**Kick-off: carving robot for stone workshops**

Stone workshops and sculptors' studios want to rough out and finish large blocks by machine. A gantry mill can't reach round a figure. We'll build them a six-axis industrial robot arm that carries a milling spindle. The block stands on a turntable beside it. Plan for 800 a year at a middle price.

**What it must do**
- Payload 60 kg; reach 2,033 mm from the vertical turning axis to the wrist centre.
- At 1.5 m from that axis, take the wrist centre from 0.6 m to 2.4 m above the floor, all the way round with no blind sector.
- Return to a point within 0.1 mm.
- Turn at 90°/s or more in the three main axes and 200°/s or more in the wrist.
- Spindle: at least 4.5 kW, and 20,000 rpm with short tools. A long tool must reach 150 mm into undercuts.

**Where it works**
- It's anchored to a concrete floor in a fenced cell whose door stops the drives. It has to hold its pose when the power goes.
- If the control fails at full speed and load, no main axis or wrist bend may run metal on metal.
- Wet stone dust and splashing water are normal.
- It may stand on at most 800 x 800 mm of floor. Complete with spindle it must weigh under 1,000 kg, for a customer's fork-lift.

**What it connects to**
- Tool flange to ISO 9409-1-100-6-M8, so that customers can fit other tools.
- 400 V three-phase, 15 kW.
- Our controller cabinet, which holds the drives. It brings one motor cable with a size 24 B connector and one six-pole M23 data cable.

We have a general machine shop with sheet-metal, welding and paint departments. Foundries, moulders, forges, gear makers and the usual catalogue suppliers are within reach.

---

**Getting the wrist to the whole block**

I start with the reach. The shoulder axis sits 350 mm ahead of the turning axis. The link arm is 850 mm long, and the wrist centre lies 820 mm ahead of the elbow and 145 mm above it, which is 833 mm in a straight line. 350 + 850 + 833 = 2,033 mm.

At 1.5 m from the turning axis the wrist is 1,150 mm ahead of the shoulder. It can then rise √(1,683² − 1,150²) = 1,229 mm. It drops 1,148 mm, a little less, because the link arm goes no lower than 30° below level. The shoulder is 815 mm above the robot's own sole, so on the floor it would reach only 2.04 m high. A taller base casting would cure that, but it makes a heavy foundry piece out of what is only a stand. I put the robot on a welded pedestal 700 mm high. That brings the shoulder to 1,515 mm, close to the middle of the 0.6 to 2.4 m band.

Stretched out with 60 kg, the machine loads the floor with about 4.2 kN m. The weight, load included, on a 700 mm foot resists only 913 × 9.81 × 0.35 = 3.1 kN m, so the eight anchors are essential. An emergency stop pulls harder on them, and their size and depth in the concrete have yet to be worked out for it. The pedestal tube is sized for stiffness. At 508 mm diameter and 10 mm wall it tilts 0.03 mm per metre under that moment, or 0.06 mm at the tool. A 250 mm tube would give about 0.5 mm.

**Holding the arm up**

I estimate 71 kg for the link arm, 105 kg for the arm with its motors and 37 kg for the wrist. With estimated centres of mass, the shoulder holds 9.81 × (71 × 0.43 + 105 × 0.95 + 37 × 1.6 + 60 × 1.85) ≈ 2.95 kN m. A spring or gas balancer would relieve it, but adds a mechanism to maintain in wet dust. A reducer rated at 3.7 kN m carries the load without one, so I leave the balancer out.

Play decides the type of reducer: one arcminute at full reach is 0.6 mm. I buy two-stage cycloidal units with preloaded main bearings, which also serve as the joint bearings. The ratio is 60 × 72/24 = 180. A 27 N m motor gives 27 × 180 × 0.8 = 3.9 kN m, so the gear sets the limit. A1 at 128°/s needs 3,840 rpm of the motor's 4,000. The elbow takes the same reducer with a 14 N m motor, for 2.0 kN m. It's larger than the elbow needs, but one type covers all three main axes.

Each of the six axis motors has a brake. At the shoulder, 40 × 180 = 7.2 kN m holds against 2.95.

**A slim wrist with no wires**

Motors in the wrist would be the simplest drive. But two 7 kg motors moved there from behind the elbow add 14 × 9.81 × 1.13 = 155 N m at the shoulder, and their cables would cross a joint that turns ±350°. I put all three wrist motors on the back of the arm and run three nested shafts through the forearm: a 45 mm tube for A4, a 28 mm tube for A5 and a 12 mm bar for A6.

Held only at its ends, 0.9 m apart, the bar would whirl near 1,800 rpm, and it has to run at 4,300. Needle bearings inside the A5 tube cut its longest free span to about 406 mm, which lifts that to nearly 9,000 rpm.

In the fork, mitre gears turn A5 and A6 sideways, and two toothed belts in the flat cheek bring them to the A5 axis. A third mitre pair drives A6. The reducers are strain wave units, ratio 100 for A4 and A5 and 80 for A6. A 3.5 N m motor gives 3.5 × 100 × 0.8 = 280 N m at A4 and A5; the A6 gear limits its axis to 153 N m. Gears run in oil behind lip seals, and the belts stay dry.

**More than a full turn, and the cables with it**

A fixed stop can't allow ±185°. I let a block under the column drag a lever round the base's hub, and the lever swings 14.4° either way before it meets a polyurethane buffer. The A1 buffer holds about 385 cm³ of rubber; at 6.5 J/cm³ it takes 2.5 kJ, against an estimated 2.2 kJ once the motor is cut. A2, A3 and A5 strike buffers directly. With the motor cut, blocks 76 mm thick at A2 and 44 mm at A3 would have only 3% and 8% in hand by estimate. I make them 92 and 52 mm thick, which leaves 17% and 26% and costs 5° and 2° of travel at each end. A4 and A6 have no wires inside and no stops.

The motor pinion fills the middle of the A1 gear, so cables can't rise along the axis. They run in a hose that makes a 1,450 mm reverse loop between hub and drum, rises through a slot at the back of the column and follows the link arm. A 1,000 mm loop crosses the elbow. Water that follows the hose leaves through three 12 mm holes in the drum's floor. Both cabinet cables plug into the side of a cast box at the rear, so its lid carries no wire.

**Castings, plate and bar**

At 800 a year, hollow links with bearing seats on several sides suit cored sand casting; metre-long permanent dies wouldn't pay. Base and column are ductile iron. Link arm, arm housing, fork and swivel housing are A356-T6, because the shoulder lifts them. Static bending stress in the forearm is under 5 MPa, so stiffness and castability set its 10 mm wall. Castings get 1.5° draft and 3 mm of machining stock. Steel rings spread the load of the gear screws on aluminium. Pedestal, drum guards and hose brackets are laser-cut steel; shafts and bearing housings are turned.

**The spindle**

I buy a 5.5 kW, 24,000 rpm spindle with an ISO 30 taper. Mounted straight ahead, its cutter tip would stand 1.04 m from A5, and A6 would only spin the cutter about itself. At 55° to the flange's axis the tip is 0.78 m from A5, and A6 steers the cutter. The left cheek of the bracket unscrews to reach the flange screws.

**Assembly and service**

The pedestal is anchored and the base bolted on. Then come the A1 gear, column, link arm and arm. The forearm shafts go in from the front, outermost first. The swivel housing is built on the bench and slid into the fork. Hoses are laid next, through openings that guards, a hatch and a plug then close. Notches and gauge cartridges let each axis be mastered again after a motor change. The brake leaves with the motor, so whatever that joint carries must first be slung from a crane or propped.

**Check against the brief**

- Payload 60 kg: met at the rated torques, with a condition. A5 holds it continuously only if its centre lies near the flange's axis and within about 0.27 m of the flange face. With the load there, the shoulder holds 2.95 + 0.06 × 9.81 × 0.27 = 3.1 kN m of its rated 3.7.
- Reach 2,033 mm: met. Height band: met, 0.37 to 2.74 m at 1.5 m. Full circle: met, 370°.
- Repeatability 0.1 mm: to be tested.
- Speed: met in short moves; the slowest main axis is A2 at 102°/s, the slowest wrist axis A5 at 245°/s. Lifting 60 kg at full stretch, A2 needs 2.95 × 1.57 / 0.8 = 5.8 kW at 90°/s, more than its 4.9 kW motor gives for long. The motor's heating over a carving cycle must be calculated before release; if it's too high, A2 needs a larger motor.
- Spindle power and speed: met by the motor's rating, 5.5 kW and 24,000 rpm; the short tools for that speed are bought separately. Long tool: met, with 183 mm free beyond the collet. I estimate that this cutter whirls near 14,900 rpm, so the tool table must hold it to 8,000.
- Holding without power: met by the brakes' ratings: 7.2 kN m against 3.1 at the shoulder, 22 × 180 = 4.0 kN m against about 1.1 at the elbow, and at least 6 × 80 = 480 N m against at most 280 in the wrist.
- Overrun: missed. With the spindle on, its tail can strike the wrist. A failed control may also leave the motor pushing: at A2 its peak of 7.8 kN m, over the buffer's 46 mm stroke at 196 mm from the axis, adds 7.8 × 0.046 / 0.196 = 1.8 kJ to an estimated 1.7 kJ, and the buffer takes 1.9. So I specify a monitor in the cabinet, separate from the control. It cuts the motor of any axis that nears its end too fast, through the emergency stop's circuit, so that the brake closes too. The monitor is still to be built and tested, and all the buffers are still to be tested.
- Wet dust: to be tested. The drum guards aren't sealed; the base relies on draining.
- Floor space: met, 700 x 700 mm on the floor; higher up, the connector box overhangs the foot by about 68 mm at the rear. Mass: met by estimate, 665 + 188 + 40 = 893 kg. The column has threads for fork-lift pockets, but the pockets aren't in the model yet; they need designing, and the balance on the forks checking.
- Tool flange: met, six M8 threads on a 100 mm circle. Cabinet connectors: met in size, 24 B and six-pole M23; the order of their poles must still be matched to the cabinet's cables.
- 400 V: met. 15 kW: to be tested. The robot's motors add up to 16.5 kW and the spindle to 5.5, so the controls must limit what runs at once.
- Price: not costed.

Two limits remain. The spindle's cable and air line run outside the arm and must be kept from winding up on A4 and A6. Two clamps on top of the arm hold them in a 26 mm bundle, and the controller must limit both axes' turns to the slack between the front clamp and the spindle. How much slack that takes has to be found by trial. The lines' way from the rear clamp to the cell's inverter and air supply, past A3, A2 and A1, is still to be laid out. The spindle's tail also stands beside the wrist, so the controller has to narrow the wrist's travel while it's fitted. A failed control ignores that, so the spindle needs its own deeper A5 buffers, which stop the bend before its tail touches. Their depth has to be worked out, and they cost wrist travel.

The model that follows doesn't have these A5 buffers yet, and can't be released without them and the cabinet's monitor.

design.py (build123d, millimetres) builds the pieces and their assembly, and ends with product, the parts list, where each made piece names the folder of its shop programs. Its other words: bodies: what moves as one, the first standing still; joins: how the copies of a body hold; joints: a tree, each at 0 in the pose drawn; stops: copies that meet at the end of a range; couples: gears, screws, belts and cables; followers: pushed along until they touch; order: each copy with the way it comes from, and how far; show: about six seconds of the product at work; stands: false if it is held, hung or bolted down; mounted: what a wall, door or bench holds; pushed: stays until it is moved on; yearly: how many are made in a year; spec: the ratings, loads, sizes and flows of such a product; drives: what moves each axis; tools: tool points with their payload; harnesses: wires and cables with their ends, holds and runs, cut to length. Part 1 of 6:

FILE: design.py
"""Six-axis industrial robot, 60 kg payload and 2033 mm reach, on a pedestal and carrying a milling spindle.

Each link is drawn in its own frame: x forward, y to the robot's left, z up.
It is anchored to the floor and works in a fenced cell, whose door stops the drives.
"""

import math
from collections import defaultdict
from contextlib import contextmanager
from functools import cache
from typing import NamedTuple

from build123d import *


class Holes(NamedTuple):
    """Like holes in one face. The plane's z points out of the metal."""
    plane: Plane
    spots: tuple
    d: float
    depth: float
    kind: str = "clear"  # clear, ream and tap through go through; blind, dowel and tap end in the metal
    counterbore: tuple = ()
    countersink: float = 0


class Motor(NamedTuple):
    """A servomotor with a square flange and a body with cut corners."""
    across: float
    flat: float
    flange: float
    body: float
    length: float
    cap_across: float
    cap_flat: float
    pilot: float
    bolt_circle: float
    bolt: int
    bolt_hole: float
    shaft: float
    shaft_length: float
    key: tuple
    end_screw: int
    bearing: tuple


class Buffer(NamedTuple):
    """A polyurethane block on a bonded steel plate: wide along the radius, long along the axis, with two sunk screws."""
    wide: float
    long: float
    thick: float
    screw: int
    spots: tuple
    hollow: float = 0  # the diameter that its face is hollowed to


class Wave(NamedTuple):
    """A strain wave unit: the diameters of its case, bearing ring, spigot, cup and output, and how far its spigot reaches."""
    case: float
    ring: float
    spigot: float
    cup: float
    output: float
    sunk: float
    bolts: tuple


def facing(axis, at, x=0, y=0, z=0):
    """A plane that looks along "+X", "-Y" and so on, at that coordinate."""
    origin, normal, k = [x, y, z], [0, 0, 0], "XYZ".index(axis[1])
    origin[k], normal[k] = at, 1 if axis[0] == "+" else -1
    return Plane(tuple(origin), (0, 1, 0) if k == 0 else (1, 0, 0), tuple(normal))


def clocked(plane, angle):
    return Plane(plane.location * Rot(0, 0, angle))


def opposite(plane):
    return Plane(plane.origin, plane.x_dir, -plane.z_dir)


def polar(radius, angle, about=(0, 0)):
    return about[0] + radius * math.cos(math.radians(angle)), about[1] + radius * math.sin(math.radians(angle))


def bolt_circle(diameter, count, start=0):
    return tuple(polar(diameter / 2, start + 360 * k / count) for k in range(count))


def four(u, v):
    return (u, v), (-u, v), (-u, -v), (u, -v)


def oblong(size, radius=0, about=(0, 0)):
    return tuple((about[0] + u, about[1] + v, *([radius] if radius else [])) for u, v in four(size[0] / 2, size[1] / 2))


def buffer_edge(buffer, radius, touch, hand, about=(0, 0), spare=(2, 2)):
    """The inner and outer end of a buffer's seat. A radial face that turns by hand meets the buffer at the angle touch, and lies flat on it at half its thickness."""
    inner = radius - buffer.wide / 2
    flat = touch + hand * math.degrees(math.atan(buffer.thick / 2 / inner))
    return tuple(polar(buffer.thick / 2, flat + hand * 90, polar(r, flat, about)) for r in (inner - spare[0], inner + buffer.wide + spare[1]))


# ---------------------------------------------------------------- Axes
SHOULDER_OUT, SHOULDER_UP = 350, 815
LINK_LENGTH = 850
FOREARM_UP, FOREARM_LENGTH = 145, 820
FLANGE_OUT = 170
SHOULDER = (SHOULDER_OUT, SHOULDER_UP)
POSE = {"A1": -30, "A2": -75.5, "A3": 136, "A4": 100, "A5": 12, "A6": 180}
RANGE = {"A1": (-185, 185), "A2": (-130, 30), "A3": (-118, 156), "A4": (-350, 350), "A5": (-119, 119), "A6": (-350, 350)}
SPEED = {"A1": 128, "A2": 102, "A3": 128, "A4": 260, "A5": 245, "A6": 322}
PAYLOAD = 60

# ---------------------------------------------------------------- End stops, met only beyond the controller's limits
# At full speed, reach and load, with the geared rotors and the fall over the stroke, A1 brings 2230 J, A2 1660 J, A3 750 J and A5 290 J.
# Polyurethane of 95 Shore A takes 6.5 J/cm3 at half its thickness: 2490, 1940, 950 and 320 J.
BUFFERS = {"A1": Buffer(56, 75, 100, 6, bolt_circle(32, 2)), "A2": Buffer(60, 60, 92, 6, bolt_circle(26, 2)),
           "A3": Buffer(56, 58, 52, 6, bolt_circle(26, 2)), "A5": Buffer(24, 88, 24, 4, bolt_circle(52, 2, 90), 143)}
BUFFER_PLATE, OVERRUN, WRIST_OVERRUN = 4, 1.5, 1

# ---------------------------------------------------------------- Mastering
# In this pose the sprung pin of each axis's gauge cartridge, pushed by the probe, drops into a notch of the link on the other side of the joint.
MASTERING = {"A1": 0, "A2": -90, "A3": 90, "A4": 0, "A5": 0, "A6": 0}
GAUGE_D, GAUGE_LONG, GAUGE_GAP, GAUGE_WELL, NOTCH = 10, 14, 2, 13, (1.5, 12)  # the notch's depth and length

# ---------------------------------------------------------------- Shop sizes
DRAFT = 1.5
STOCK = 3  # machining stock on castings
PRESS = 0.03  # oversize of a pressed shaft
SEAT = 0.01  # interference of a bearing ring: k5 shaft, M6 bore
SLIP, PILOT_FIT = 0.04, 0.02  # undersize of a spigot, and of one that centres a gear: h6 in H7
KEY_FIT = 0.02  # undersize of a keyseat, P9
PITCH = {3: 0.5, 4: 0.7, 5: 0.8, 6: 1, 8: 1.25, 10: 1.5, 12: 1.75, 16: 2, 20: 2.5}
TAP_DRILL = {3: 2.5, 4: 3.3, 5: 4.2, 6: 5, 8: 6.8, 10: 8.5, 12: 10.2, 16: 14, 20: 17.5}
CLEAR = {3: 3.4, 4: 4.5, 5: 5.5, 6: 6.6, 8: 9, 10: 11, 12: 13.5, 16: 17.5, 20: 22}
HEAD = {3: 5.5, 4: 7, 5: 8.5, 6: 10, 8: 13, 10: 16, 12: 18, 16: 24, 20: 30}
HEX_KEY = {3: 2.5, 4: 3, 5: 4, 6: 5, 8: 6, 10: 8, 12: 10, 16: 14, 20: 17}
DRILL_POINT, JIG_POINT = 140, 118
BLIND = ("blind", "dowel", "tap")
PLAIN_WASHER = {6: (6.4, 12, 1.6)}  # ISO 7089
GASKET, GASKET_FITTED = 1, 0.8  # flat rubber, squeezed by 20%
PLUG_LONG = 8  # screw plugs

# ---------------------------------------------------------------- Motors
MAIN_MOTOR = Motor(192, 120, 16, 224, 270, 155, 73, 180, 244, 12, 13.5, 32, 58, (10, 8, 36), 10, (40, 80, 18))
ELBOW_MOTOR = MAIN_MOTOR._replace(body=166, length=212)
WRIST_MOTOR = Motor(126, 78, 12, 150, 182, 126, 78, 95, 158, 6, 8, 19, 40, (6, 6, 25), 6, (25, 52, 15))
RESOLVER_BOX, RESOLVER_MOUTH = (32, 38, 22), (0, 90, -156)  # the socket on a wrist motor's flat
ELBOW_HIGH, ELBOW_REACH = 20, 22  # a motor's rotatable angle socket

# ---------------------------------------------------------------- Main gears: z runs from the carrier's face into the gear
CASE_D, CASE_FROM, CASE_TO = 292, 30, 101
CARRIER_D, CARRIER_SUNK = 220, 26
CASE_SPIGOT, CASE_SPIGOT_TO = 240, 108
GEAR_ROOM_D, GEAR_ROOM_TO = 220, 117
GEAR_WALL, MOTOR_GAP, PILOT_DEEP, SCREW_WELL_D = 22, 46, 8, 178
CARRIER_BOLTS = tuple(polar(70, post + side) for post in (60, 180, 300) for side in (-26, 0, 26))
CASE_BOLTS, CASE_BOLT_SUNK = bolt_circle(268, 12, 15), 13
CARRIER_RING, CASE_RING, RING_CORD = 90, 244, 3  # O-rings, each inside its circle of screws
MODULE, PINION_TEETH, CRANK_TEETH, RING_PINS = 1.25, 24, 72, 60  # both divide by three, so that three like cranks mesh in phase
BACKLASH = 0.12
CRANK_RADIUS = MODULE * (PINION_TEETH + CRANK_TEETH) / 2
MAIN_RATIO = RING_PINS * CRANK_TEETH / PINION_TEETH
SPUR_FROM, SPUR_TO = 101, 113
DISC_AT, DISC_THICK, THROW = (55, 69.5), 13.5, 1.5
INPUT_SEAL, INPUT_BORE, RUBBER_FIT = (45, 62, 8), 52, 0.3  # DIN 3760, and the oversize of a rubber case
BONDED_SEAL = (10.7, 16, 1.5)  # keeps the oil out of the hollow pinion
PINION_FROM, PINION_HUB_TO, PINION_NECK = -36, 22, 22
CORE_PLUG, SCREW_ROOM = (150, 12), (24, 9)

# ---------------------------------------------------------------- Pedestal
PEDESTAL_HIGH, PEDESTAL_PLATE = 700, 20
FOOT_SIDE, FOOT_CORNER = 700, 52
ANCHORS, ANCHOR_D = four(305, 236) + four(236, 305), 22
JACKS, JACK_D = four(271, 271), 18
TUBE_D, TUBE_WALL = 508, 10
TOP_D, PEDESTAL_OPENING = 650, 400
TUBE_LENGTH = PEDESTAL_HIGH - 2 * PEDESTAL_PLATE
GUSSET, GUSSET_THICK = ((0, 0), (102, 0), (50, TUBE_LENGTH), (0, TUBE_LENGTH)), 12

# ---------------------------------------------------------------- Base frame
LOBES, LOBE_R, LOBE_HALF, FLANK_R = (0, 120, 240), 316, 17, 290
LOBE_THICK, SKIRT_HIGH = 20, 52
SOLE_RELIEF, SOLE_PAD = 1.5, ((256, -85), (302, -85), (314, -25), (314, 25), (302, 85), (256, 85))  # it stands on three pads
DRUM_FOOT_D, DRUM_TOP_D, DRUM_WALL = 547, 535, 11  # tapered for draft
SEAM_Z, DRUM_HIGH, BASE_FLOOR = 357, 377, 22
GUARD_R, GUARD_THICK, GUARD_TOP, GUARD_ARC = 265, 3, 497, 179.8
HUB_FOOT_D, HUB_TOP_D, HUB_WALL = 312, 298, 22
WEEPS, WEEP_D = bolt_circle(370, len(LOBES), 60), 12  # water that comes down the harness slot leaves the drum through the pedestal's opening
CLAMP_WINDOW, CLAMP_PAD = (36, 108), (36, 50)  # through which the hose is clamped to a pad on the hub
BOLT_POCKET_X, BOLT_POCKET = 298, (140, 44)
BASE_BOLTS = tuple(polar(297, lobe + side) for lobe in LOBES for side in (-8, 8))
BASE_JACK, *BASE_PINS = (polar(297, lobe) for lobe in LOBES)
BASE_PIN_D, BASE_PIN_SHANK, BASE_PIN_LAND, BASE_PIN_NOSE = 16, 12, 5, (6, 22)  # the nose's diameter and height
BOX_PAD_X, BOX_Z, BOX_SIZE, BOX_DEEP, BOX_WALL = -278, 190, (250, 260), 130, 6
WINDOW, WINDOW_Z, GROMMET_BORE, GROMMET_LONG = (120, 60), -80, 38, 16
BOX_FACE = (BOX_SIZE[0] + 20, BOX_SIZE[1] + 6)
WINDOW_ENDS = tuple((side * (WINDOW[0] - WINDOW[1]) / 2, WINDOW_Z) for side in (-1, 1))
HATCH_Y, HATCH_Z, HATCH, HATCH_THICK, HAND_HOLE = -266, 278, (56, 150), 10, (100, 32)
HATCH_FACE, HAND_HOLE_ENDS = (110, HATCH[1] + 2), tuple((0, side * (HAND_HOLE[0] - HAND_HOLE[1]) / 2) for side in (-1, 1))
BOARD, BOARD_Z, BOARD_UP, BOARD_THICK = (200, 100), 50, 16, 1.6
LID_SIZE, LID_THICK, LID_EDGE, LID_PITCHES, BOX_RIM = (278, 286), 4, 7, 4, 8  # screws so far from the edge and so many to a side, in a flange so thick
SOCKET_PAD, SOCKET_WALL, MOTOR_SOCKET, DATA_SOCKET = (224, 50), 10, (-40, 0), (72, 0)  # the sockets sit in the box's side, so that the lid carries no wire
MOTOR_CUTOUT, DATA_CUTOUT, SOCKET_TAIL = (108, 36), 20, 14
SOCKET_FACE, MOTOR_OPENING = (BOX_SIZE[1], 63), oblong(MOTOR_CUTOUT, 3.1)

# ---------------------------------------------------------------- Trailing stop of A1
# A lever turns on the base frame's hub. A block under the column drags it either way, until it meets a buffer.
TRAIL_ANGLE, KEEPER_ANGLE, LEVER_SEAT_D, LEVER_Z, LEVER_PLAY = 232, 7, 290, 372, 0.6
LEVER_RING_D, LEVER_THICK, LEVER_HALF, LEVER_BLADE, LEVER_TIP = 326, 25, 8, 227, (252, 16)  # the blade's half angle and reach; the tip's reach and half width
SHOE_FROM, SHOE_SCREW = 159, (198, 13)  # a shoe on each side of the blade makes it as high as the buffers
BLOCK_R, BLOCK_THICK, BLOCK_SUNK, BLOCK_DOWN = 231, 25, 8, 120
BLOCK_HEAD, BLOCK_NECK, BLOCK_TIP, BLOCK_SCREWS = 32, 29, (16, 30), (-45, 45)  # the head's height; half widths, and the tip's height
TRAIL_SWING = RANGE["A1"][1] + OVERRUN - 180 + 2 * math.degrees(math.atan(BLOCK_TIP[0] / BLOCK_R))
TRAIL_BUFFER_R, ABUTMENT_THICK, ABUTMENT_Z = 193, 38, (300, 368, 422)  # its web's foot and top, and its own top
TRAIL_TOUCH = {hand: TRAIL_ANGLE + hand * (TRAIL_SWING + LEVER_HALF) for hand in (-1, 1)}

# ---------------------------------------------------------------- Rotating column
PLATE_D, PLATE_Z, PLATE_TOP, PLATE_BULGE = 634, 500, 515, (-12, -16)
COLUMN_FLOOR = 530  # inside the cone
PLATE_TAIL = ((-200, 240), (-268, 222), (-318, 126), (-318, -110), (-200, -240))
CONE_D, CONE_TAPER, COLUMN_WALL = 524, 12, 12
BARREL_R, BARREL_SIDE, RIM_D = 172, -62, 328
COLUMN_BACK = ((-290, 505), (-215, 600), (-150, 662), (0, 780), (150, 894))
BACK_TANGENT, CHIN_TANGENT, CHIN = 126, -49, (254, 505)
CHEEK = ((-10, 222), (150, 228), (250, 212), (350, 183), (450, 153), (560, 124))  # the left face, at the plate
CHEEK_LEAN, COLUMN_HIGH = 54, 1000
CHIN_BEVEL = ((254, 158, 505), (463, 84, 685), (330, 176, 627))  # three points of the bevel along the chin's left edge
GAUGE_LUG, GAUGE_AT = (-37, 156, (16, 24), 76), 46  # the gauge's lug at A2 and A3: angle, radius, section, end; the cartridge's place along the gear
OIL_ANGLE, OIL_R, OIL_Z, OIL_WAY, FILLER = 193, (38, 112), 537, 8, (20, 110)  # the way from the filler tube to the top of the A1 gear
LINK_RELIEF, LINK_RELIEF_Y = ((-20, 812), (150, 765), (150, 950), (-20, 950)), -100  # where the link overruns backward
MOTOR_POCKET_D, WELL_D, WELL_X = 272, 330, -25
MOTOR_HUB_D, MOTOR_FACE_D = 252, 271
COLUMN_PADS, COLUMN_PAD, COLUMN_PAD_Z, COLUMN_PAD_Y = (60, -66), (26, 88), 637, 244  # the pads run down into the cone for draft
PAD_RIB_Y = 218  # inside, a rib carries each pad down to the floor, which feeds it as it freezes
STOP_SIDE, STOP_WEB_SIDE, SHOULDER_BUFFER_R = -145, -116, 196
ARC_STOP_R, ARC_STOP_HALF, ARC_STOP_Y = (166, 230, 224), 13, -85  # on the link arm
ARC_STOP_CORE = ((180, 218), 8, 20)  # it is cored from inside: radii, half angle and roof
SHOULDER_EDGES = [buffer_edge(BUFFERS["A2"], SHOULDER_BUFFER_R, hand * (OVERRUN + ARC_STOP_HALF) - limit, hand, SHOULDER) for limit, hand in zip(RANGE["A2"], (1, -1))]
FRONT_STOP = (*SHOULDER_EDGES[1], (386, 588), (346, 616), (346, 654))
REAR_STOP = (*SHOULDER_EDGES[0], polar(230, 186, SHOULDER), polar(168, 194, SHOULDER))
REAR_STOP_RIBS = (200, 169, 18)  # inside, two ribs tie that stop to the motor's hub: their reach, first angle and spread
SWITCH_LUG = ((274, 613), (248, 623), (170, 594), (170, 540), (238, 545))  # for an optional range switch
STOP_WEB = ((382, 654), (396, 596), (250, 508), (170, 508), (170, 590), (290, 650))
SLOT_WIDE, SLOT_HIGH, SLOT_PATH = 54, 62, ((-320, -65), (-192, -65), (-150, -140), (-85, -186))
COVER_X, COVER_Y, COVER_HIGH, COVER_THICK, COVER_APRON = (-318, -216), (-95, 123), 94, 2, 14
COVER_SIDES = (((-246, 0), (-235, 65)), ((-233, 0), (-218, 80)))  # their front edges follow the cone

# ---------------------------------------------------------------- Link arm
LINK_INNER, LINK_PARTING, LINK_OUTER, LINK_WALL = -160, -172, -380, 12
# rows across the link: y, radius at the shoulder, half widths at x = 290 and x = 600, radius at the elbow
LINK_ROWS = ((LINK_INNER, 158, 124, 100, 146), (LINK_PARTING, 164, 132, 108, 149), (LINK_OUTER, 150, 106, 86, 143))
LINK_STATIONS, LINK_FLARE, LINK_NECK = (290, 600), 81, 122
LINK_BACK = ((-200, -268), (-28, -305, 300), (134, -362, 300), (286, -375, 300), (522, -373, 300), (700, -354, 150), (835, -302, 300), (922, -278, 300), (1040, -260))
LINK_DISC_D = 352
LINK_RIM_R, LINK_RIM_ARC, LINK_RIM_Y, LINK_EAR = (150, 187), (80, 278), (-183, -162), (50, 22)  # the rim round the shoulder, with an ear at its rear end
LINK_PADS, LINK_PAD, LINK_PAD_HOLES = ((217, -376), (635, -368)), (64, 30), 15
ARM_LUG_FACES, ELBOW_STOP_Y = ((211, -1.3), (201, 31.5)), -89  # radius and angle of the faces that the arm strikes with
ELBOW_EDGES = [buffer_edge(BUFFERS["A3"], radius, angle + hand * OVERRUN - limit, hand, (LINK_LENGTH, 0), (3, 3)) for (radius, angle), limit, hand in zip(ARM_LUG_FACES, RANGE["A3"][::-1], (-1, 1))]
ELBOW_STOP, ELBOW_STOP_FOOT = (*ELBOW_EDGES[0][::-1], *ELBOW_EDGES[1]), (10, 20)  # the foot's spread and height

# ---------------------------------------------------------------- Arm housing
ARM_HALF, ARM_WALL, TUBE_OUTER = 75, 10, 180
ARM_BACK, ARM_FRONT, ARM_FLARE = -220, 400, (360, 392)
ARM_SIDE = ((ARM_BACK - STOCK - 2, FOREARM_UP), (ARM_BACK - STOCK - 2, -70), (-208, -70), (-203, -62), (52, -172, 150), (346, 66), (356, FOREARM_UP))
ARM_LIP = tuple((x, FOREARM_UP - z) for x, z in ((ARM_SIDE[1][0], 10), (ARM_SIDE[2][0], 10), *ARM_SIDE[2:0:-1]))  # squares off the rear face under the A6 motor
ARM_RING_D, ELBOW_GEAR_Y, ELBOW_MOTOR_Y, ELBOW_CLOCK = 308, -56, 58, -27
ELBOW_POCKET, ELBOW_POCKET_Y, ELBOW_POCKET_CORNERS = 226, 54, (14, 14, 14, 32)  # the large corner leaves a wall under the elbow
A4_MOTOR_X, BELT_CENTRES, A4_MOTOR_FACE = -186, 145, (138, 190)
TAKE_UP = 1  # the A4 and A5 motors slide so far each way, to tension their belts
# rows across the A4 motor's box: y, top, the x at which the slope underneath starts, and the x and z of its nose
SIDE_BOX = ((20, 232, -148, 40, 202), (130, 229, -151, 8, 204), (197, 221, -153, -26, 207), (211, 219, -155, -50, 210))
SIDE_BOX_FLOOR, SIDE_BOX_CREASE = 57, -105
ARM_PADS, ARM_PAD, ARM_PAD_Z, ARM_PAD_HOLES = (-172, 202), (168, 44), 241, 57
ARM_LUG, ARM_LUG_Y = ((148, 90), (196, 122), (228, 66, 120), (243, -4), (180, -4), (170, 50, 120)), -148
LUG_POCKET = ((176, 80, 4), (204, 88, 4), (229, 14, 4), (193, 12, 4))
BEARING_WALL, A4_BEARING, A4_BEARING_X = (-142, -120), (40, 62, 12), -138
KEEPER_CIRCLE, KEEPER_FACE_D = 72, 92  # three washers hold that bearing's outer ring
ELBOW_RING, WRIST_RING = (104, 176, 6), (34, 87, 3)  # steel rings that spread the gear screws' load on aluminium; that of A4 also shuts in the A5 shaft's bearing
ARM_BORE, ADAPTER_LENGTH, ADAPTER_BOLT_CIRCLE, A4_BOLT_CIRCLE = 130, 45, 158, 165

# ---------------------------------------------------------------- Wrist: from the wrist centre
FORK_D, FORK_BACK, FORK_FRONT, FORK_WALL = 152, -312, -132, 15
FORK_PAD = (-295, 77, 56)  # its rear end, its face, half its width
BELT_CHEEK, BELT_FLOOR, BELT_COVER_THICK = (-60, -104), -71, 4
BELT_OUTLINE = ((-308, -60, 8), (22, -60, 30), (58, -32, 30), (58, 32, 30), (22, 60, 30), (-308, 60, 8))
BELT_ROOM = (-255, 0, 44)  # from, to, radius
CRANK_CHEEK, CRANK_CHEEK_R, CRANK_SEAT_X = (90, 122), 70, -80
CRANK_INSIDE = ((-74, 87, 60), (-119, 57, 40), (-129, 20))
CRANK_OUTSIDE, CRANK_EDGE = ((-215, 20), (-162, 77), (-78, 122, 90)), ((-215, 20), (-156, 54), (-62, 116, 90))
CAP_D, CAP_PROUD, CAP_BORE = 104, 4, 96
FORK_OPENING, FORK_OPENING_DEEP, FORK_CAP_D, FORK_CAP_THICK, NOSE_PLUG = 88, 24, 108, 5, (28, 6)
SWIVEL_D, SWIVEL_BEVEL, SWIVEL_SIDES, NOSE_D, NOSE_RING, NOSE_FACE = 153, 3, (-58, 50), (154, 143), 96, 112
NOSE_SEAM_D = 145  # the root of the groove round the nose
WAVE_CASE, WAVE_RING, WAVE_FACE = 26, 38, 40
WAVE_HUB, WAVE_BOLT_ANGLES = (-6, 20), [22.5 * k for k in range(16) if k % 8]
A5_INPUT_BEARING, A5_INPUT_AT = (30, 42, 7), 11  # a 6806 in the A5 gear, which locates the wave generator and its shaft both ways
WAVES = {"A5": Wave(147, 145, 120, 100, 112, 14, tuple(polar(66, angle) for angle in WAVE_BOLT_ANGLES)),  # size 40
         "A6": Wave(142, 135, 110, 80, 92, 4, tuple(polar(61, angle) for angle in WAVE_BOLT_ANGLES))}  # size 32
SWIVEL_ROOM_D, OUTPUT_FACE = 104, (118, 0.5)  # the A5 output's seat is faced in one cut, so wide and deep
SWIVEL_RELIEF_D = 198  # passes the belt cheek over the whole stroke of the buffers
HOLDER, HOLDER_X, HOLDER_Y = (70, 22, 8), 105, -71.3  # the gauge holder of A6
FORK_LUG, PRY_NOTCH = (93, 18, 10), (54, 10, 2.5)  # the gauge lug of A4, and room for a lever under the cheek cap
BELT_CHEEK_X = -120  # from here on the belt cheek's inner face is milled, 2 clear of the swivel housing
SNAP_RING, SNAP_RECESS = (84.4, 2.1, 1.1), 86  # on the swivel bearing: outside, distance from its face, thickness
PULLER_NOTCH = (42, 12, 6)  # radius, diameter and depth; blind, so that the belt room stays shut
SWIVEL_KEEPERS = tuple(polar(49.5, angle) for angle in (150, 210))  # two sunk washers clamp the snap ring
FORK_BROW, FORK_NECK = (-165, -148, 72), ((-150, 41.5), (-182, 66))  # over and under each A5 buffer's seat
A4_CASE, A4_FACE, A4_HUB = 58, 63, (-10, 26)
A4_ROLLERS, A4_INPUT_BEARING, A4_INPUT_AT = (134, 150), (50, 65, 7), (-9, 29)  # the crossed rollers' pitch circle and outside; the wave generator's own bearings
OUTPUT_BOLTS, BUSH_D, BUSH_SUNK = bolt_circle(72, 8, 22.5), 58, 8
BUSH_WEB, BUSH_RING, BUSH_GROOVE = (32, 7), (55, 1.5), (3, 5)  # the web's bore and length; the O-ring, and its groove's ends
WRIST_RATIO = {"A4": 100, "A5": 100, "A6": 80}
FLANGE_D, FLANGE_THICK, FLANGE_RECESS, FLANGE_CIRCLE = 125, 18, (63, 6), 100  # ISO 9409-1-100-6-M8
FLANGE_SPIGOT, FLANGE_BOLTS = (30, 4), bolt_circle(50, 10)

# Wrist drive train. Along a bevel shaft z runs outward from the cone's apex.
CROSS_X = {"A5": -253, "A6": -170}
BEVEL_MODULE, BEVEL_TEETH, BEVEL_FACE, BEVEL_FRONT, BEVEL_BACK = 2, 25, 10, 20, 40
SHIM, CARTRIDGE_D, CARTRIDGE_FLANGE = 2, 55, (78, 5)
CARTRIDGE_FROM, CARTRIDGE_TO = BEVEL_BACK + SHIM, -BELT_FLOOR
PULLEY_AT = CARTRIDGE_TO + SHIM
SLIM_D, SHAFT_D, HOLLOW_D, A4_SEAT_D = 12, 15, 25, 40
BUSH_BEARING, NOSE_BEARING, SWIVEL_BEARING = (25, 37, 7), (12, 28, 8), (55, 80, 13)
# A bevel shaft's bearings, by the gear and by the pulley. Set for peak torque the belts pull 207 and 161 N, which puts 820 N on the 6005
# and 520 N on a 6202: 22000 h and 38000 h at a third of top speed.
BEVEL_BEARINGS = {SHAFT_D: {"6002": (15, 32, 9), "6202": (15, 35, 11)}, HOLLOW_D: {"6905": (25, 42, 9), "6005": (25, 47, 12)}}
NEEDLE_BEARING, SLIM_NEEDLES, FRONT_NEEDLES, CUP_FIT = (25, 32, 16), (12, 16, 14), (12, 18, 16), 0.015  # drawn cups, and the undersize of their seats: N6
NEEDLE_SEAT = 180
NEEDLE_DRILL, NEEDLE_WAY = (SLIM_NEEDLES[1] - 0.5, NEEDLE_SEAT + 2), (SLIM_NEEDLES[1] + 0.5, NEEDLE_SEAT - SLIM_NEEDLES[2] - 1, JIG_POINT)  # the cup's free way to its seat, where the drill's point leaves a lead-in
SHAFT_SEALS, SEAL_ROOM = {12: (19, 3), 15: (28, 7), 25: (37, 7), 30: (40, 7)}, 5.5  # outside and width; from a bore's mouth to the cup behind its seal
A5_TRACK, TRACK_SUNK = (30, 17), 0.07  # the seals' tracks are hardened and plunge-ground, h11; on the long A5 tube it is a pressed-on ring
NOSE_BEARING_AT = FORK_CAP_THICK - NOSE_PLUG[1] - NOSE_BEARING[2]
CIRCLIP = {12: (11.5, 1, 1.1, 17), 15: (14.3, 1, 1.1, 21), 25: (23.9, 1.2, 1.3, 31), 40: (37.5, 1.75, 2, 47)}  # DIN 471: groove, clip, groove's width, outside
KEY, KEY_SUNK, LONG_KEY, SHORT_KEY = (5, 3), 1.9, 16, 10  # DIN 6885-3; the tubes' walls are too thin for a larger key, so their hubs are broached to this one
SLIM_KEY, SLIM_KEY_SUNK = (4, 4), 2.5  # DIN 6885-1
KEYWAYS = {WRIST_MOTOR.shaft: (WRIST_MOTOR.key[0], 2.5), SLIM_D: (SLIM_KEY[0], SLIM_KEY[1] - SLIM_KEY_SUNK)}  # width and height in the bores that take another key
WIDE_WASHER = {5: (5.5, 18, 2), 6: (6.6, 22, 2)}  # ISO 7094
BELT_PITCH, BELT_BACK, PITCH_LINE = 5, 1.7, 0.57  # HTD 5M
ARM_PULLEY, WRIST_PULLEY = (42, 18, 2), (48, 11, 1)  # teeth, their width, the flange's thickness
ARM_BELT_WIDE, WRIST_BELT_WIDE, WRIST_BELT_AT = 15, 9, {"A6": 74.5, "A5": 90}
# A roller presses on the back of each wrist belt. Its eccentric hub, drawn at mid travel, lets out or takes up 1.4 mm of belt and more.
WRIST_BELT_LENGTH, IDLER_AT = {"A5": 755, "A6": 600}, {"A5": (-95, -23), "A6": (-85, 15)}
IDLER, IDLER_THROW, IDLER_FOOT, IDLER_SEAT, IDLER_SPACER = (20, 32, 14), 2.5, 1, 10, (6.6, 18, 15)
MOTOR_HUB, DRIVEN_HUB, CROSS_HUB = 20, 6, 15
DRIVEN_LENGTH, CROSS_LENGTH = sum(ARM_PULLEY[1:]) + DRIVEN_HUB, sum(WRIST_PULLEY[1:]) + CROSS_HUB
A5_PULLEY_AT, FLATS = 89.5, {SLIM_D: 10, SHAFT_D: 12}
DRIVEN_X = {"A4": A4_MOTOR_X + MOTOR_HUB + ARM_PULLEY[2], "A5": ARM_BACK + MOTOR_HUB + ARM_PULLEY[2]}
A4_TUBE, A5_TUBE = (45, 30), (28, 15)
A4_SHAFT = (DRIVEN_X["A4"] - 4.5, ARM_FRONT + ADAPTER_LENGTH + A4_HUB[1] - 2)  # ends, in the arm's frame
A5_APEX, A6_APEX = FOREARM_LENGTH + CROSS_X["A5"], FOREARM_LENGTH + CROSS_X["A6"]
A5_SHAFT = (DRIVEN_X["A5"] - 4, A5_APEX - BEVEL_FRONT + 3)
A6_SOCKET, A6_FLOAT, A6_JOURNAL = 30, 2, FOREARM_LENGTH + FORK_FRONT + NOSE_BEARING_AT  # it is located in front, and floats in the motor
A6_SHAFT = (ARM_BACK - A6_SOCKET + A6_FLOAT, A6_JOURNAL + NOSE_BEARING[2] + 2.5)

# ---------------------------------------------------------------- Spindle: x toward its nose, from where it crosses A6
SPINDLE_OUT, SPINDLE_ANGLE = 271, 55
SPINDLE_BODY, SPINDLE_HALF, SPINDLE_TOP, SPINDLE_SIDE, SPINDLE_KEEL = (-418, 32), 82, 67, -49, (44, -86)
SPINDLE_HEAD, SPINDLE_HEAD_FROM = 104, -12  # the block for the unions
SPINDLE_NOSE = ((156, SPINDLE_BODY[1]), (156, 72), (128, 74), (128, 124), (88, 148))
SPINDLE_UNIONS, SPINDLE_SEAMS = (-45, 0, 45), ((128, 112),)
SPINDLE_NOTCH, SPINDLE_RECESS = (14, 10, 3), (70, 2)  # for a hook spanner on the nose's cap, and round the labyrinth in its face
HOLDER_D, HOLDER_END, COLLET, CUTTER_D, CUTTER_END = 42, 256, (24, 4), 12, 443
TAPER = (31.75, 17.6, 48.4)  # ISO 30, 7:24
BRACKET_Z, BRACKET_PLATE, BRACKET_CHEEK, BRACKET_WEB = (-98, 70), 12, 8, 12  # the front web stands 8 off the heads of the flange's screws, clear of its 5 mm fillet weld
SPINDLE_SCREWS = ((-30, -24), (-80, -24), (-30, 46), (-126, 46))
SPINDLE_DOWELS, WEB_SCREW_EDGE = ((-32, 11), (-96, 20)), 14

# ---------------------------------------------------------------- Hose clamps: bore, height of its middle, screw spacing
WIDE_CLAMP, SLIM_CLAMP, CLAMP_LONG, CLAMP_SEAT = (55, 36, 70), (26, 22, 44), 26, 7
OUTRIGGER, OUTRIGGER_WIDE, OUTRIGGER_BEND = (72, 180), 60, 45  # its two legs
OUTRIGGER_CLAMP_TURN = -75  # the hose leaves forward along the arm's belly, and loops to one side of the elbow in every pose
POST_R, POST_ANGLE, POST_HIGH, POST_WIDE, POST_FOOT, POST_THICK = 130, 159, 185, 66, 44, 6
LINE_PLATE = (130, 30, 10)  # on each of the arm's upper pads, under a clamp for the spindle's cable and air line

# ---------------------------------------------------------------- Seats and hole patterns
A1_GEAR = facing("-Z", PLATE_Z + CARRIER_SUNK)  # in the base frame and in the column
A2_GEAR = facing("-Y", -MOTOR_GAP, x=SHOULDER_OUT, z=SHOULDER_UP)
A3_GEAR = clocked(facing("-Y", ELBOW_GEAR_Y), ELBOW_CLOCK)
LINK_GEARS = (facing("-Y", -MOTOR_GAP), facing("-Y", ELBOW_GEAR_Y, x=LINK_LENGTH))
ELBOW_GAP = ELBOW_MOTOR_Y - ELBOW_GEAR_Y
HUB_TOP = PLATE_Z + CARRIER_SUNK - CASE_TO
WRIST_MOTOR_SEATS = {"A4": facing("-X", A4_MOTOR_X, y=BELT_CENTRES, z=FOREARM_UP), "A5": facing("-X", ARM_BACK, z=FOREARM_UP - BELT_CENTRES), "A6": facing("-X", ARM_BACK, z=FOREARM_UP)}
WRIST_MOTOR_SLIDES = {"A4": bolt_circle(2 * TAKE_UP, 2), "A5": bolt_circle(2 * TAKE_UP, 2, 90), "A6": ((0, 0),)}
ARM_NOSE = facing("+X", ARM_FRONT, z=FOREARM_UP)
BOX_SEAT = Plane((BOX_PAD_X, 0, BOX_Z), (0, -1, 0), (-1, 0, 0))
SOCKET_SEAT = facing("+X", BOX_SIZE[0] / 2 + 3, z=BOX_DEEP - BOX_RIM - 5 - SOCKET_PAD[1] / 2)  # in the connector box
HATCH_SEAT = facing("-Y", HATCH_Y, z=HATCH_Z)
A5_SEAT, A6_SEAT = facing("+Y", SWIVEL_SIDES[1]), facing("+X", NOSE_FACE)
SPINDLE_SEAT = Pos(SPINDLE_OUT, 0, 0) * Rot(0, -SPINDLE_ANGLE, 0)
BLOCK_SEAT = Plane(Rot(0, 0, TRAIL_ANGLE - 180) * facing("+X", BLOCK_R, z=PLATE_Z).location)
BLOCK_POCKET = clocked(facing("-Z", PLATE_Z, *polar(BLOCK_R + BLOCK_THICK / 2, TRAIL_ANGLE - 180)), 90 - TRAIL_ANGLE)
BLOCK_POCKET_WIDE = BLOCK_THICK + 0.2
LOOP_R, LOOP_CLAMP_R, LOOP_CLAMP_ANGLE, LOOP_LOW = 200, 208, -82, 110  # the hose's reverse loop round A1
BASE_CLAMP = clocked(facing("-Y", WIDE_CLAMP[1] - LOOP_R, z=LOOP_LOW), 90)
CLAMP_WINDOW_SEAT = facing("-Y", -DRUM_FOOT_D / 2, z=LOOP_LOW)
CLAMP_WINDOW_ENDS = tuple((0, side * (CLAMP_WINDOW[1] - CLAMP_WINDOW[0]) / 2) for side in (-1, 1))
UNDER_CLAMP = clocked(facing("-Z", PLATE_Z, *polar(LOOP_CLAMP_R, LOOP_CLAMP_ANGLE)), -LOOP_CLAMP_ANGLE)
POST_SEAT = clocked(facing("+Z", COLUMN_FLOOR, *polar(POST_R, POST_ANGLE)), POST_ANGLE)
POST_CLAMP = facing("+X", POST_THICK, z=POST_HIGH - CLAMP_LONG / 2)
LINK_CLAMPS = (clocked(facing("+Y", LINK_INNER, x=275, z=84), 145), clocked(facing("+Y", LINK_INNER, x=355, z=-40), 135))


def edge_seat(a, b, y, root=0, share=0.5, draft=DRAFT):
    """The drafted face along the edge a-b of an anticlockwise outline in x and z that is drawn at y = root."""
    along, lean = Vector(b[0] - a[0], 0, b[1] - a[1]), math.tan(math.radians(draft))
    out = Vector(along.Z, 0, -along.X).normalized()
    return Plane(Vector(a[0], y, a[1]) + along * share - out * lean * abs(y - root), along, out + Vector(0, math.copysign(lean, y - root), 0))


OUTRIGGER_SEAT = clocked(edge_seat(ARM_SIDE[3], ARM_SIDE[4], -30, share=0.04), 180)
OUTRIGGER_CLAMP = Plane(Rot(0, -OUTRIGGER_BEND, 0) * Pos(OUTRIGGER[1] - 32, 0, POST_THICK) * Rot(0, 0, OUTRIGGER_CLAMP_TURN))
TRAIL_EDGES = {hand: buffer_edge(BUFFERS["A1"], TRAIL_BUFFER_R, touch, hand, spare=(0, 0)) for hand, touch in TRAIL_TOUCH.items()}
WRIST_BUFFER_AT = (NOSE_FACE + WAVE_CASE / 2, WAVES["A6"].case / 2 + BUFFERS["A5"].thick)  # along and off the swivel's axis, as they meet
BUFFER_SEATS = {"A1": [Plane(Rot(-90, 0, 0) * edge_seat(*edge[::hand], -LEVER_Z - LEVER_THICK / 2, draft=0).location) for hand, edge in TRAIL_EDGES.items()],
                "A2": [edge_seat(*edge, STOP_SIDE + BUFFERS["A2"].long / 2, draft=0) for edge in (FRONT_STOP[1::-1], REAR_STOP[:2])],
                "A3": [edge_seat(*ELBOW_STOP[k:k + 2], ARM_LUG_Y + BUFFERS["A3"].long / 2, LINK_PARTING) for k in (0, 2)],
                "A5": [Plane(Rot(side, 0, 0) * Rot(0, RANGE["A5"][1] + WRIST_OVERRUN, 0) * Pos(WRIST_BUFFER_AT[0], 0, -WRIST_BUFFER_AT[1])) for side in (0, 180)]}
# Each gauge's plane lies on the notched face in the mastering pose, and is given in the link that holds the cartridge
CASE_NOTCH, A1_CASE_CLOCK = GAUGE_LUG[0] + MASTERING["A2"], -120
GAUGES = {"A1": facing("+Z", PLATE_Z + CARRIER_SUNK - CASE_FROM, *polar(CASE_D / 2 - 5, -CASE_NOTCH - A1_CASE_CLOCK)),
          **{axis: Plane(gear.location * Rot(0, 0, GAUGE_LUG[0]) * facing("+X", CASE_D / 2, z=GAUGE_AT).location) for axis, gear in (("A2", A2_GEAR), ("A3", facing("-Y", ELBOW_GEAR_Y)))},
          "A4": facing("+X", FORK_BACK + A4_CASE - A4_FACE, y=TUBE_OUTER / 2 - 6),
          "A5": facing("+Y", SWIVEL_SIDES[1] + WAVE_RING, x=8 - WAVES["A5"].ring / 2),
          "A6": facing("-Y", -FLANGE_D / 2, x=FLANGE_OUT - FLANGE_THICK / 2 - 1)}
GAUGE_WALLS = {"A1": (COLUMN_FLOOR - GAUGES["A1"].origin.Z, 30), "A2": (18, 17), "A3": (18, 17), "A4": (24, 19), "A5": (35, 34), "A6": (-HOLDER_Y + HOLDER[2] - FLANGE_D / 2, HOLDER[2])}  # the seat's mouth, and its length
HOLDER_SEAT = facing("-Y", HOLDER_Y, x=HOLDER_X)
# Each link that carries a motor or its cable has an earth screw, whose wire leaves along x
EARTH_SEATS = {"column": clocked(facing("+Z", COLUMN_FLOOR, -70, 142), 200), "link arm": clocked(facing("+Y", LINK_INNER, x=480, z=-45), 160), "arm": clocked(edge_seat(ARM_SIDE[3], ARM_SIDE[4], 35, share=0.16), 180)}


def case_holes(gear):
    return Holes(opposite(gear.offset(CASE_TO)), CASE_BOLTS, 12, 26, "tap")


def carrier_holes(gear):
    return Holes(gear, CARRIER_BOLTS, CLEAR[16], GEAR_WALL + STOCK)


def motor_holes(seat, motor):
    return Holes(seat, bolt_circle(motor.bolt_circle, 4, 45), motor.bolt, 2 * motor.bolt + 4, "tap")


def clamp_holes(seat, clamp, depth):
    return Holes(seat, ((-clamp[2] / 2, 0), (clamp[2] / 2, 0)), 6, depth, "tap through")


def relieved(holes, thread=12):
    """Tapped holes through a thick floor, opened out from behind."""
    return Holes(opposite(holes.plane.offset(-holes.depth)), tuple((u, -v) for u, v in holes.spots), holes.d, holes.depth, holes.kind, (holes.d + 3, holes.depth - thread))


def earth_hole(link, depth):
    return Holes(EARTH_SEATS[link], ((0, 0),), 6, depth, "tap through")


def buffer_holes(axis):
    buffer = BUFFERS[axis]
    return tuple(Holes(seat, buffer.spots, buffer.screw, 2 * buffer.screw + 2, "tap") for seat in BUFFER_SEATS[axis])


def gauge_holes(axis):
    """The tapped seat of a gauge cartridge; in a thick wall it lies at the foot of a well for the probe."""
    mouth, length = GAUGE_WALLS[axis]
    well = mouth - GAUGE_GAP - GAUGE_LONG
    return Holes(GAUGES[axis].offset(mouth), ((0, 0),), GAUGE_D, length, "tap through", (GAUGE_WELL, well) if well > GAUGE_D else ())


PEDESTAL_HOLES = (Holes(facing("+Z", PEDESTAL_PLATE), BASE_BOLTS, 20, PEDESTAL_PLATE, "tap through"),
                  Holes(facing("+Z", PEDESTAL_PLATE), BASE_PINS, BASE_PIN_SHANK, PEDESTAL_PLATE, "ream"),
                  Holes(facing("+Z", PEDESTAL_PLATE), bolt_circle(620, 4, 45), 10, PEDESTAL_PLATE, "tap through"))
BASE_PIN_TAP = Holes(facing("-Z", 1 - PEDESTAL_PLATE), ((0, 0),), 6, 15, "tap")
BASE_FOOT_HOLES = (Holes(facing("-Z", 0), BASE_BOLTS, CLEAR[20], SKIRT_HIGH), Holes(facing("-Z", 0), BASE_PINS, BASE_PIN_D, SKIRT_HIGH, "ream", countersink=18),
                   Holes(facing("-Z", 0), (BASE_JACK,), 12, LOBE_THICK + STOCK, "tap through"))
BASE_SPOT_FACES = Holes(facing("+Z", LOBE_THICK + STOCK), BASE_BOLTS, HEAD[20] + 2, STOCK)
WEEP_HOLES = Holes(facing("-Z", SOLE_RELIEF), WEEPS, WEEP_D, BASE_FLOOR - SOLE_RELIEF)
BASE_CLAMP_HOLES = clamp_holes(BASE_CLAMP, WIDE_CLAMP, 10)._replace(kind="tap")
BOX_SCREWS, BOARD_SCREWS = ((-95, -108), (95, -108), (-95, -22), (95, -22), (-40, 112), (40, 112)), (*four(94, 44), (0, 44), (0, -44))
LID_CORNERS = four(LID_SIZE[0] / 2 - LID_EDGE, LID_SIZE[1] / 2 - LID_EDGE)

LID_SCREWS = tuple((u0 + (u1 - u0) * k / LID_PITCHES, v0 + (v1 - v0) * k / LID_PITCHES) for (u0, v0), (u1, v1) in zip(LID_CORNERS, LID_CORNERS[1:] + LID_CORNERS[:1]) for k in range(LID_PITCHES))
SOCKET_HOLES = (Holes(Plane(SOCKET_SEAT.location * Pos(*MOTOR_SOCKET)), four(65, 16), 4, SOCKET_WALL + 1, "tap through"),  # size 24 B panel housing
                Holes(Plane(SOCKET_SEAT.location * Pos(*DATA_SOCKET)), four(12.5, 12.5), 3, SOCKET_WALL + 1, "tap through"))
EARTH_SCREW, EARTH_WASHER, LUG_THICK = (-95, -65), (6.4, 11, 0.7), 1  # the washer is DIN 6798
BOX_PAD_HOLES = Holes(BOX_SEAT, BOX_SCREWS, 6, 12, "tap")
HATCH_HOLES = Holes(HATCH_SEAT, ((0, -63), (0, 63)), 6, DRUM_WALL + 2, "tap through")
HATCH_SCREW_HOLES = Holes(facing("+Z", HATCH_THICK), HATCH_HOLES.spots, CLEAR[6], HATCH_THICK, countersink=13.5)
GUARD_SCREW_ANGLES, GUARD_SCREW_Z = (25, 90, 155), (SEAM_Z + DRUM_HIGH) / 2


def guard_seat(angle, radius, z):
    return Plane((*polar(radius, angle), z), (0, 0, 1), (*polar(1, angle), 0))


DRAIN = guard_seat(90, LEVER_SEAT_D / 2, HUB_TOP - 12.5)  # at the floor of the A1 gear's oil, behind the left guard
DRAIN_HOLES = (Holes(DRAIN, ((0, 0),), 6, (CASE_D - GEAR_ROOM_D) / 2 + 3), Holes(DRAIN, ((0, 0),), 12, 15, "tap"))
KEEPER_HOLES = tuple(Holes(guard_seat(angle + KEEPER_ANGLE, LEVER_SEAT_D / 2, LEVER_Z + LEVER_THICK + LEVER_PLAY + HEAD[6] / 2), ((0, 0),), 6, 18, "tap") for angle in LOBES)  # the screws' heads keep the lever down
FILLER_SEAT = facing("+Z", A1_GEAR.origin.Z + MOTOR_GAP, *polar(OIL_R[1], OIL_ANGLE))
OIL_WAY_MOUTH, OIL_WAY_FOOT = guard_seat(OIL_ANGLE, MOTOR_HUB_D / 2, OIL_Z), polar(OIL_R[0], -OIL_ANGLE)
FILLER_HOLES = (Holes(FILLER_SEAT, ((0, 0),), 12, 14, "tap"), Holes(FILLER_SEAT, ((0, 0),), OIL_WAY - 3, FILLER_SEAT.origin.Z - OIL_Z, "blind"),
                Holes(A1_GEAR, (OIL_WAY_FOOT,), OIL_WAY - 3, OIL_Z - A1_GEAR.origin.Z, "blind"),
                Holes(OIL_WAY_MOUTH, ((0, 0),), 10, 12, "tap"), Holes(OIL_WAY_MOUTH, ((0, 0),), OIL_WAY, MOTOR_HUB_D / 2 - OIL_R[0] + 3, "blind"))
LIFTING_HOLES = tuple(Holes(facing(side, sign * (COLUMN_PAD_Y + 1), z=COLUMN_PAD_Z), tuple((x, v) for x in COLUMN_PADS for v in (-22, 22)), 12, 40, "tap through") for side, sign in (("+Y", 1), ("-Y", -1)))  # for the fork-lift pockets
GUARD_HOLES = tuple(Holes(guard_seat(half + angle, GUARD_R, GUARD_SCREW_Z), ((0, 0),), 4, DRUM_WALL, "tap through") for half in (0, 180) for angle in GUARD_SCREW_ANGLES)
BOX_HOLES = (Holes(facing("+Z", BOX_WALL), BOX_SCREWS, CLEAR[6], BOX_WALL), Holes(facing("+Z", BOX_DEEP), LID_SCREWS, 5, BOX_RIM, "tap through"),
             Holes(facing("+Z", BOARD_UP, y=BOARD_Z), BOARD_SCREWS, 3, 9, "tap"), Holes(facing("+Z", BOARD_UP), (EARTH_SCREW,), 6, BOARD_UP, "tap through"))
COVER_HOLES = Holes(facing("-X", COVER_X[0] + COVER_THICK, z=(PLATE_Z + PLATE_TOP) / 2), ((-20, 0), (45, 0), (110, 0)), 5, 12, "tap")
POST_SCREWS = ((POST_FOOT - 10, -22), (POST_FOOT - 10, 22))
STOP_BLOCK_HOLES = Holes(facing("-Y", BLOCK_SUNK - BLOCK_HEAD, z=BLOCK_THICK / 2), tuple((x, 0) for x in BLOCK_SCREWS), CLEAR[16], BLOCK_HEAD)
COLUMN_UNDER_HOLES = {"hose clamp": clamp_holes(UNDER_CLAMP, WIDE_CLAMP, 10)._replace(kind="tap"),
                      "hose post": relieved(Holes(POST_SEAT, POST_SCREWS, 6, COLUMN_FLOOR - PLATE_Z, "tap through")),
                      "earth screw": relieved(earth_hole("column", COLUMN_FLOOR - PLATE_Z)),
                      "stop block": Holes(BLOCK_POCKET.offset(-BLOCK_SUNK), STOP_BLOCK_HOLES.spots, 16, 21, "tap")}
COLUMN_MOTOR_HOLES = motor_holes(opposite(A1_GEAR.offset(-MOTOR_GAP)), MAIN_MOTOR)
SHOULDER_MOTOR_HOLES = motor_holes(opposite(A2_GEAR.offset(-MOTOR_GAP)), MAIN_MOTOR)
LINK_INNER_HOLES = (*map(case_holes, LINK_GEARS), *(clamp_holes(seat, SLIM_CLAMP, LINK_WALL + 3) for seat in LINK_CLAMPS), earth_hole("link arm", LINK_WALL + 3))
LINK_OUTER_HOLES = tuple(Holes(facing("-Y", y, x=x), ((0, -LINK_PAD_HOLES), (0, LINK_PAD_HOLES)), 8, 2 * LINK_WALL, "tap through") for x, y in LINK_PADS)
ARM_PAD_TAPS = Holes(facing("+Z", ARM_PAD_Z), tuple((x, side * ARM_PAD_HOLES) for x in ARM_PADS for side in (-1, 1)), 8, 12, "tap")
ELBOW_MOTOR_HOLES = motor_holes(opposite(A3_GEAR.offset(-ELBOW_GAP)), ELBOW_MOTOR)
ARM_NOSE_HOLES = Holes(ARM_NOSE, bolt_circle(ADAPTER_BOLT_CIRCLE, 8, 22.5), 8, 18, "tap")
OUTRIGGER_HOLES = Holes(OUTRIGGER_SEAT, ((-27, 0), (-60, 0)), 6, ARM_WALL + 4, "tap through")
ARM_EARTH_HOLE = earth_hole("arm", ARM_WALL + 4)
A4_KEEPER_HOLES = Holes(facing("-X", A4_BEARING_X, z=FOREARM_UP), bolt_circle(KEEPER_CIRCLE, 3, 60), 5, BEARING_WALL[1] - A4_BEARING_X, "tap through")
# Through these ports a hook leads each belt onto its motor's pulley, and the tension meter reaches its span
BELT_PORTS = tuple(Holes(seat, ((0, 0),), 20, ARM_WALL + 2, "tap through") for seat in (facing("-Z", SIDE_BOX_FLOOR + 1, x=-161.5, y=112), facing("+Y", ARM_HALF, x=-188, z=33)))
ADAPTER_HOLES = (Holes(facing("+Z", ADAPTER_LENGTH), ARM_NOSE_HOLES.spots, CLEAR[8], ADAPTER_LENGTH, counterbore=(15, 10)),
                 Holes(facing("+Z", ADAPTER_LENGTH), bolt_circle(A4_BOLT_CIRCLE, 8, -11), 6, 13, "tap"))
CARTRIDGE_SCREWS, FORK_CAP_SCREWS = bolt_circle(67, 4, 45), bolt_circle(97, 4, 45)
BELT_COVER_SCREWS = tuple((x, side * 52) for x in range(-291, 11, 43) for side in (-1, 1))
FORK_BACK_HOLES = Holes(facing("-X", FORK_BACK), OUTPUT_BOLTS, CLEAR[8], FORK_WALL + STOCK)
FORK_FRONT_HOLES = Holes(facing("+X", FORK_FRONT), FORK_CAP_SCREWS, 4, 12, "tap through")
IDLER_HOLES = Holes(facing("-Y", BELT_FLOOR), tuple((x + IDLER_THROW, z) for x, z in IDLER_AT.values()), 6, BELT_CHEEK[0] - BELT_FLOOR + 1, "tap through")
PULLER_NOTCHES = Holes(facing("-Y", BELT_CHEEK[1]), bolt_circle(2 * PULLER_NOTCH[0], 2), PULLER_NOTCH[1], BELT_FLOOR - BELT_CHEEK[1] + PULLER_NOTCH[2])
SWIVEL_KEEPER_HOLES = IDLER_HOLES._replace(spots=SWIVEL_KEEPERS, d=5, counterbore=(WIDE_WASHER[5][1] + 2, SNAP_RING[1]))
# A filler and a drain for each oil room of the wrist: the fork's, the swivel housing's, and its nose's
FORK_PORTS = tuple(Holes(facing(side, sign * FORK_D / 2, x=x), ((0, 0),), 10, 13, "tap through") for side, sign, x in (("+Z", 1, -270), ("-Z", -1, -190)))
SWIVEL_PORTS = (*(Holes(Plane(Rot(0, side * 25, 0) * facing("-X", -NOSE_D[0] / 2).location), ((0, 0),), 10, 26, "tap through") for side in (-1, 1)),
                *(Holes(facing(side, sign * (NOSE_D[0] / 2 - 1), x=84), ((0, 0),), 10, 31, "tap through") for side, sign in (("+Z", 1), ("-Z", -1))))
FORK_CHEEK_HOLES = Holes(facing("+Y", CRANK_CHEEK[0] + FORK_WALL), OUTPUT_BOLTS, CLEAR[8], FORK_WALL + STOCK + 2)
FORK_BELT_HOLES = (Holes(facing("-Y", BELT_CHEEK[1]), BELT_COVER_SCREWS, 5, 11, "tap"),
                   *(Holes(facing("-Y", BELT_FLOOR + CARTRIDGE_FLANGE[1], x=x), CARTRIDGE_SCREWS, 4, 9, "tap") for x in CROSS_X.values()))
SWIVEL_NOSE_HOLES = (Holes(A6_SEAT, WAVES["A6"].bolts, 5, 14.5, "tap"), Holes(facing("+X", CARTRIDGE_TO - CARTRIDGE_FLANGE[1]), CARTRIDGE_SCREWS, 4, 9, "tap"))
SWIVEL_SIDE_HOLES = Holes(A5_SEAT, WAVES["A5"].bolts, 5, 14.5, "tap")
TRUNNION_TAPS = Holes(facing("-Y", SWIVEL_SIDES[0] + CARTRIDGE_FLANGE[1]), CARTRIDGE_SCREWS, 4, 11, "tap through")
TRUNNION_FLANGE, TRUNNION_RECESS = (-SWIVEL_SIDES[0] - CARTRIDGE_FLANGE[1], CARTRIDGE_TO - SWIVEL_BEARING[2] - 1), SWIVEL_BEARING[1] + 3
TRUNNION_HOLES = (Holes(facing("+Z", TRUNNION_FLANGE[1]), CARTRIDGE_SCREWS, CLEAR[4], TRUNNION_FLANGE[1] - TRUNNION_FLANGE[0], countersink=9),
                  Holes(facing("+Z", TRUNNION_FLANGE[1]), bolt_circle(67, 2), 4, TRUNNION_FLANGE[1] - TRUNNION_FLANGE[0], "tap through"))  # two jacking threads
HOLDER_TAPS = Holes(HOLDER_SEAT, bolt_circle(10, 2, 90), 4, 9.5, "tap")
CARTRIDGE_HOLES = Holes(facing("+Z", CARTRIDGE_TO), CARTRIDGE_SCREWS, CLEAR[4], CARTRIDGE_FLANGE[1], countersink=9)
FORK_CAP_HOLES = Holes(facing("+Z", FORK_CAP_THICK), FORK_CAP_SCREWS, CLEAR[4], FORK_CAP_THICK, countersink=9)
FLANGE_DOWEL = (polar(FLANGE_CIRCLE / 2, 90),)
FLANGE_NOTCH = guard_seat(180, FLANGE_D / 2, FLANGE_THICK / 2)
FLANGE_HOLES = (Holes(facing("+Z", FLANGE_THICK), bolt_circle(FLANGE_CIRCLE, 6), 8, FLANGE_THICK, "tap through"),
                Holes(facing("+Z", FLANGE_THICK), FLANGE_DOWEL, 8, 10, "dowel"),
                Holes(facing("+Z", FLANGE_THICK - FLANGE_RECESS[1]), FLANGE_BOLTS, CLEAR[6], FLANGE_THICK - FLANGE_RECESS[1], counterbore=(11, 6.5)))
BRACKET_HOLES = (Holes(facing("+Z", BRACKET_PLATE), FLANGE_HOLES[0].spots, CLEAR[8], BRACKET_PLATE), Holes(facing("+Z", BRACKET_PLATE), FLANGE_DOWEL, 8, BRACKET_PLATE, "ream"))


# ================================================================ Features
def polygon(corners, plane=Plane.XY):
    """A sketch through corners (u, v), or (u, v, radius) where one is rounded."""
    with BuildSketch(plane) as sketch:
        Polygon(*[corner[:2] for corner in corners], align=None)
        for u, v, *radius in corners:
            if radius:
                fillet(sketch.vertices().sort_by_distance((u, v, 0))[0], radius[0])
    return sketch.sketch


def sector(radii, start, end, plane=Plane.XY):
    """A sketch of a ring between two angles."""
    with BuildSketch(plane) as sketch:
        with BuildLine():
            arcs = [CenterArc((0, 0), radius, start, end - start) for radius in radii]
            for share in (0, 1):
                Line(arcs[0] @ share, arcs[1] @ share)
        make_face()
    return sketch.sketch


def inset(corners, by):
    """The corners of an outline, moved inward."""
    points = [Vector(*corner[:2]) for corner in corners]
    hand = math.copysign(1, sum(a.cross(b).Z for a, b in zip(points, points[1:] + points[:1])))
    moved = []
    for k, corner in enumerate(corners):
        a, b = ((q - p).normalized() for p, q in ((points[k - 1], points[k]), (points[k], points[(k + 1) % len(points)])))
        shift = Vector(-(a + b).Y, (a + b).X) * (hand * by / (1 + a.dot(b)))
        moved.append((corner[0] + shift.X, corner[1] + shift.Y, *(max(r - by, 2) for r in corner[2:])))
    return moved


def chamfered(profile):
    """A turned profile of (diameter, z) or (diameter, z, chamfer) corners, as plain (diameter, z) points."""
    points = []
    for k, (d, z, *chamfer_size) in enumerate(profile):
        if not chamfer_size:
            points.append((d, z))
            continue
        for other in (profile[k - 1], profile[(k + 1) % len(profile)]):
            share = chamfer_size[0] / math.hypot((other[0] - d) / 2, other[1] - z)
            points.append((d + (other[0] - d) * share, z + (other[1] - z) * share))
    return points


def turn(profile, plane=Plane.XY, mode=Mode.ADD, arc=360):
    """Revolves a profile about the plane's z."""
    section = polygon([(d / 2, z) for d, z in chamfered(profile)], Plane(plane.origin, plane.x_dir, -plane.y_dir))
    revolve(section, Axis(plane.origin, plane.z_dir), arc, mode=mode)


def rod(d, start, end):
    return (0, start), (d, start), (d, end), (0, end)


def sleeve(bore, outside, start, end, edge=0):
    return tuple((*corner, *([edge] if edge else [])) for corner in ((bore, start), (outside, start), (outside, end), (bore, end)))


def boss(d, root, face):
    """A cast boss, d across at its face and drafted toward its root."""
    return (0, root), (d + 2 * abs(face - root) * math.tan(math.radians(DRAFT)), root), (d, face), (0, face)
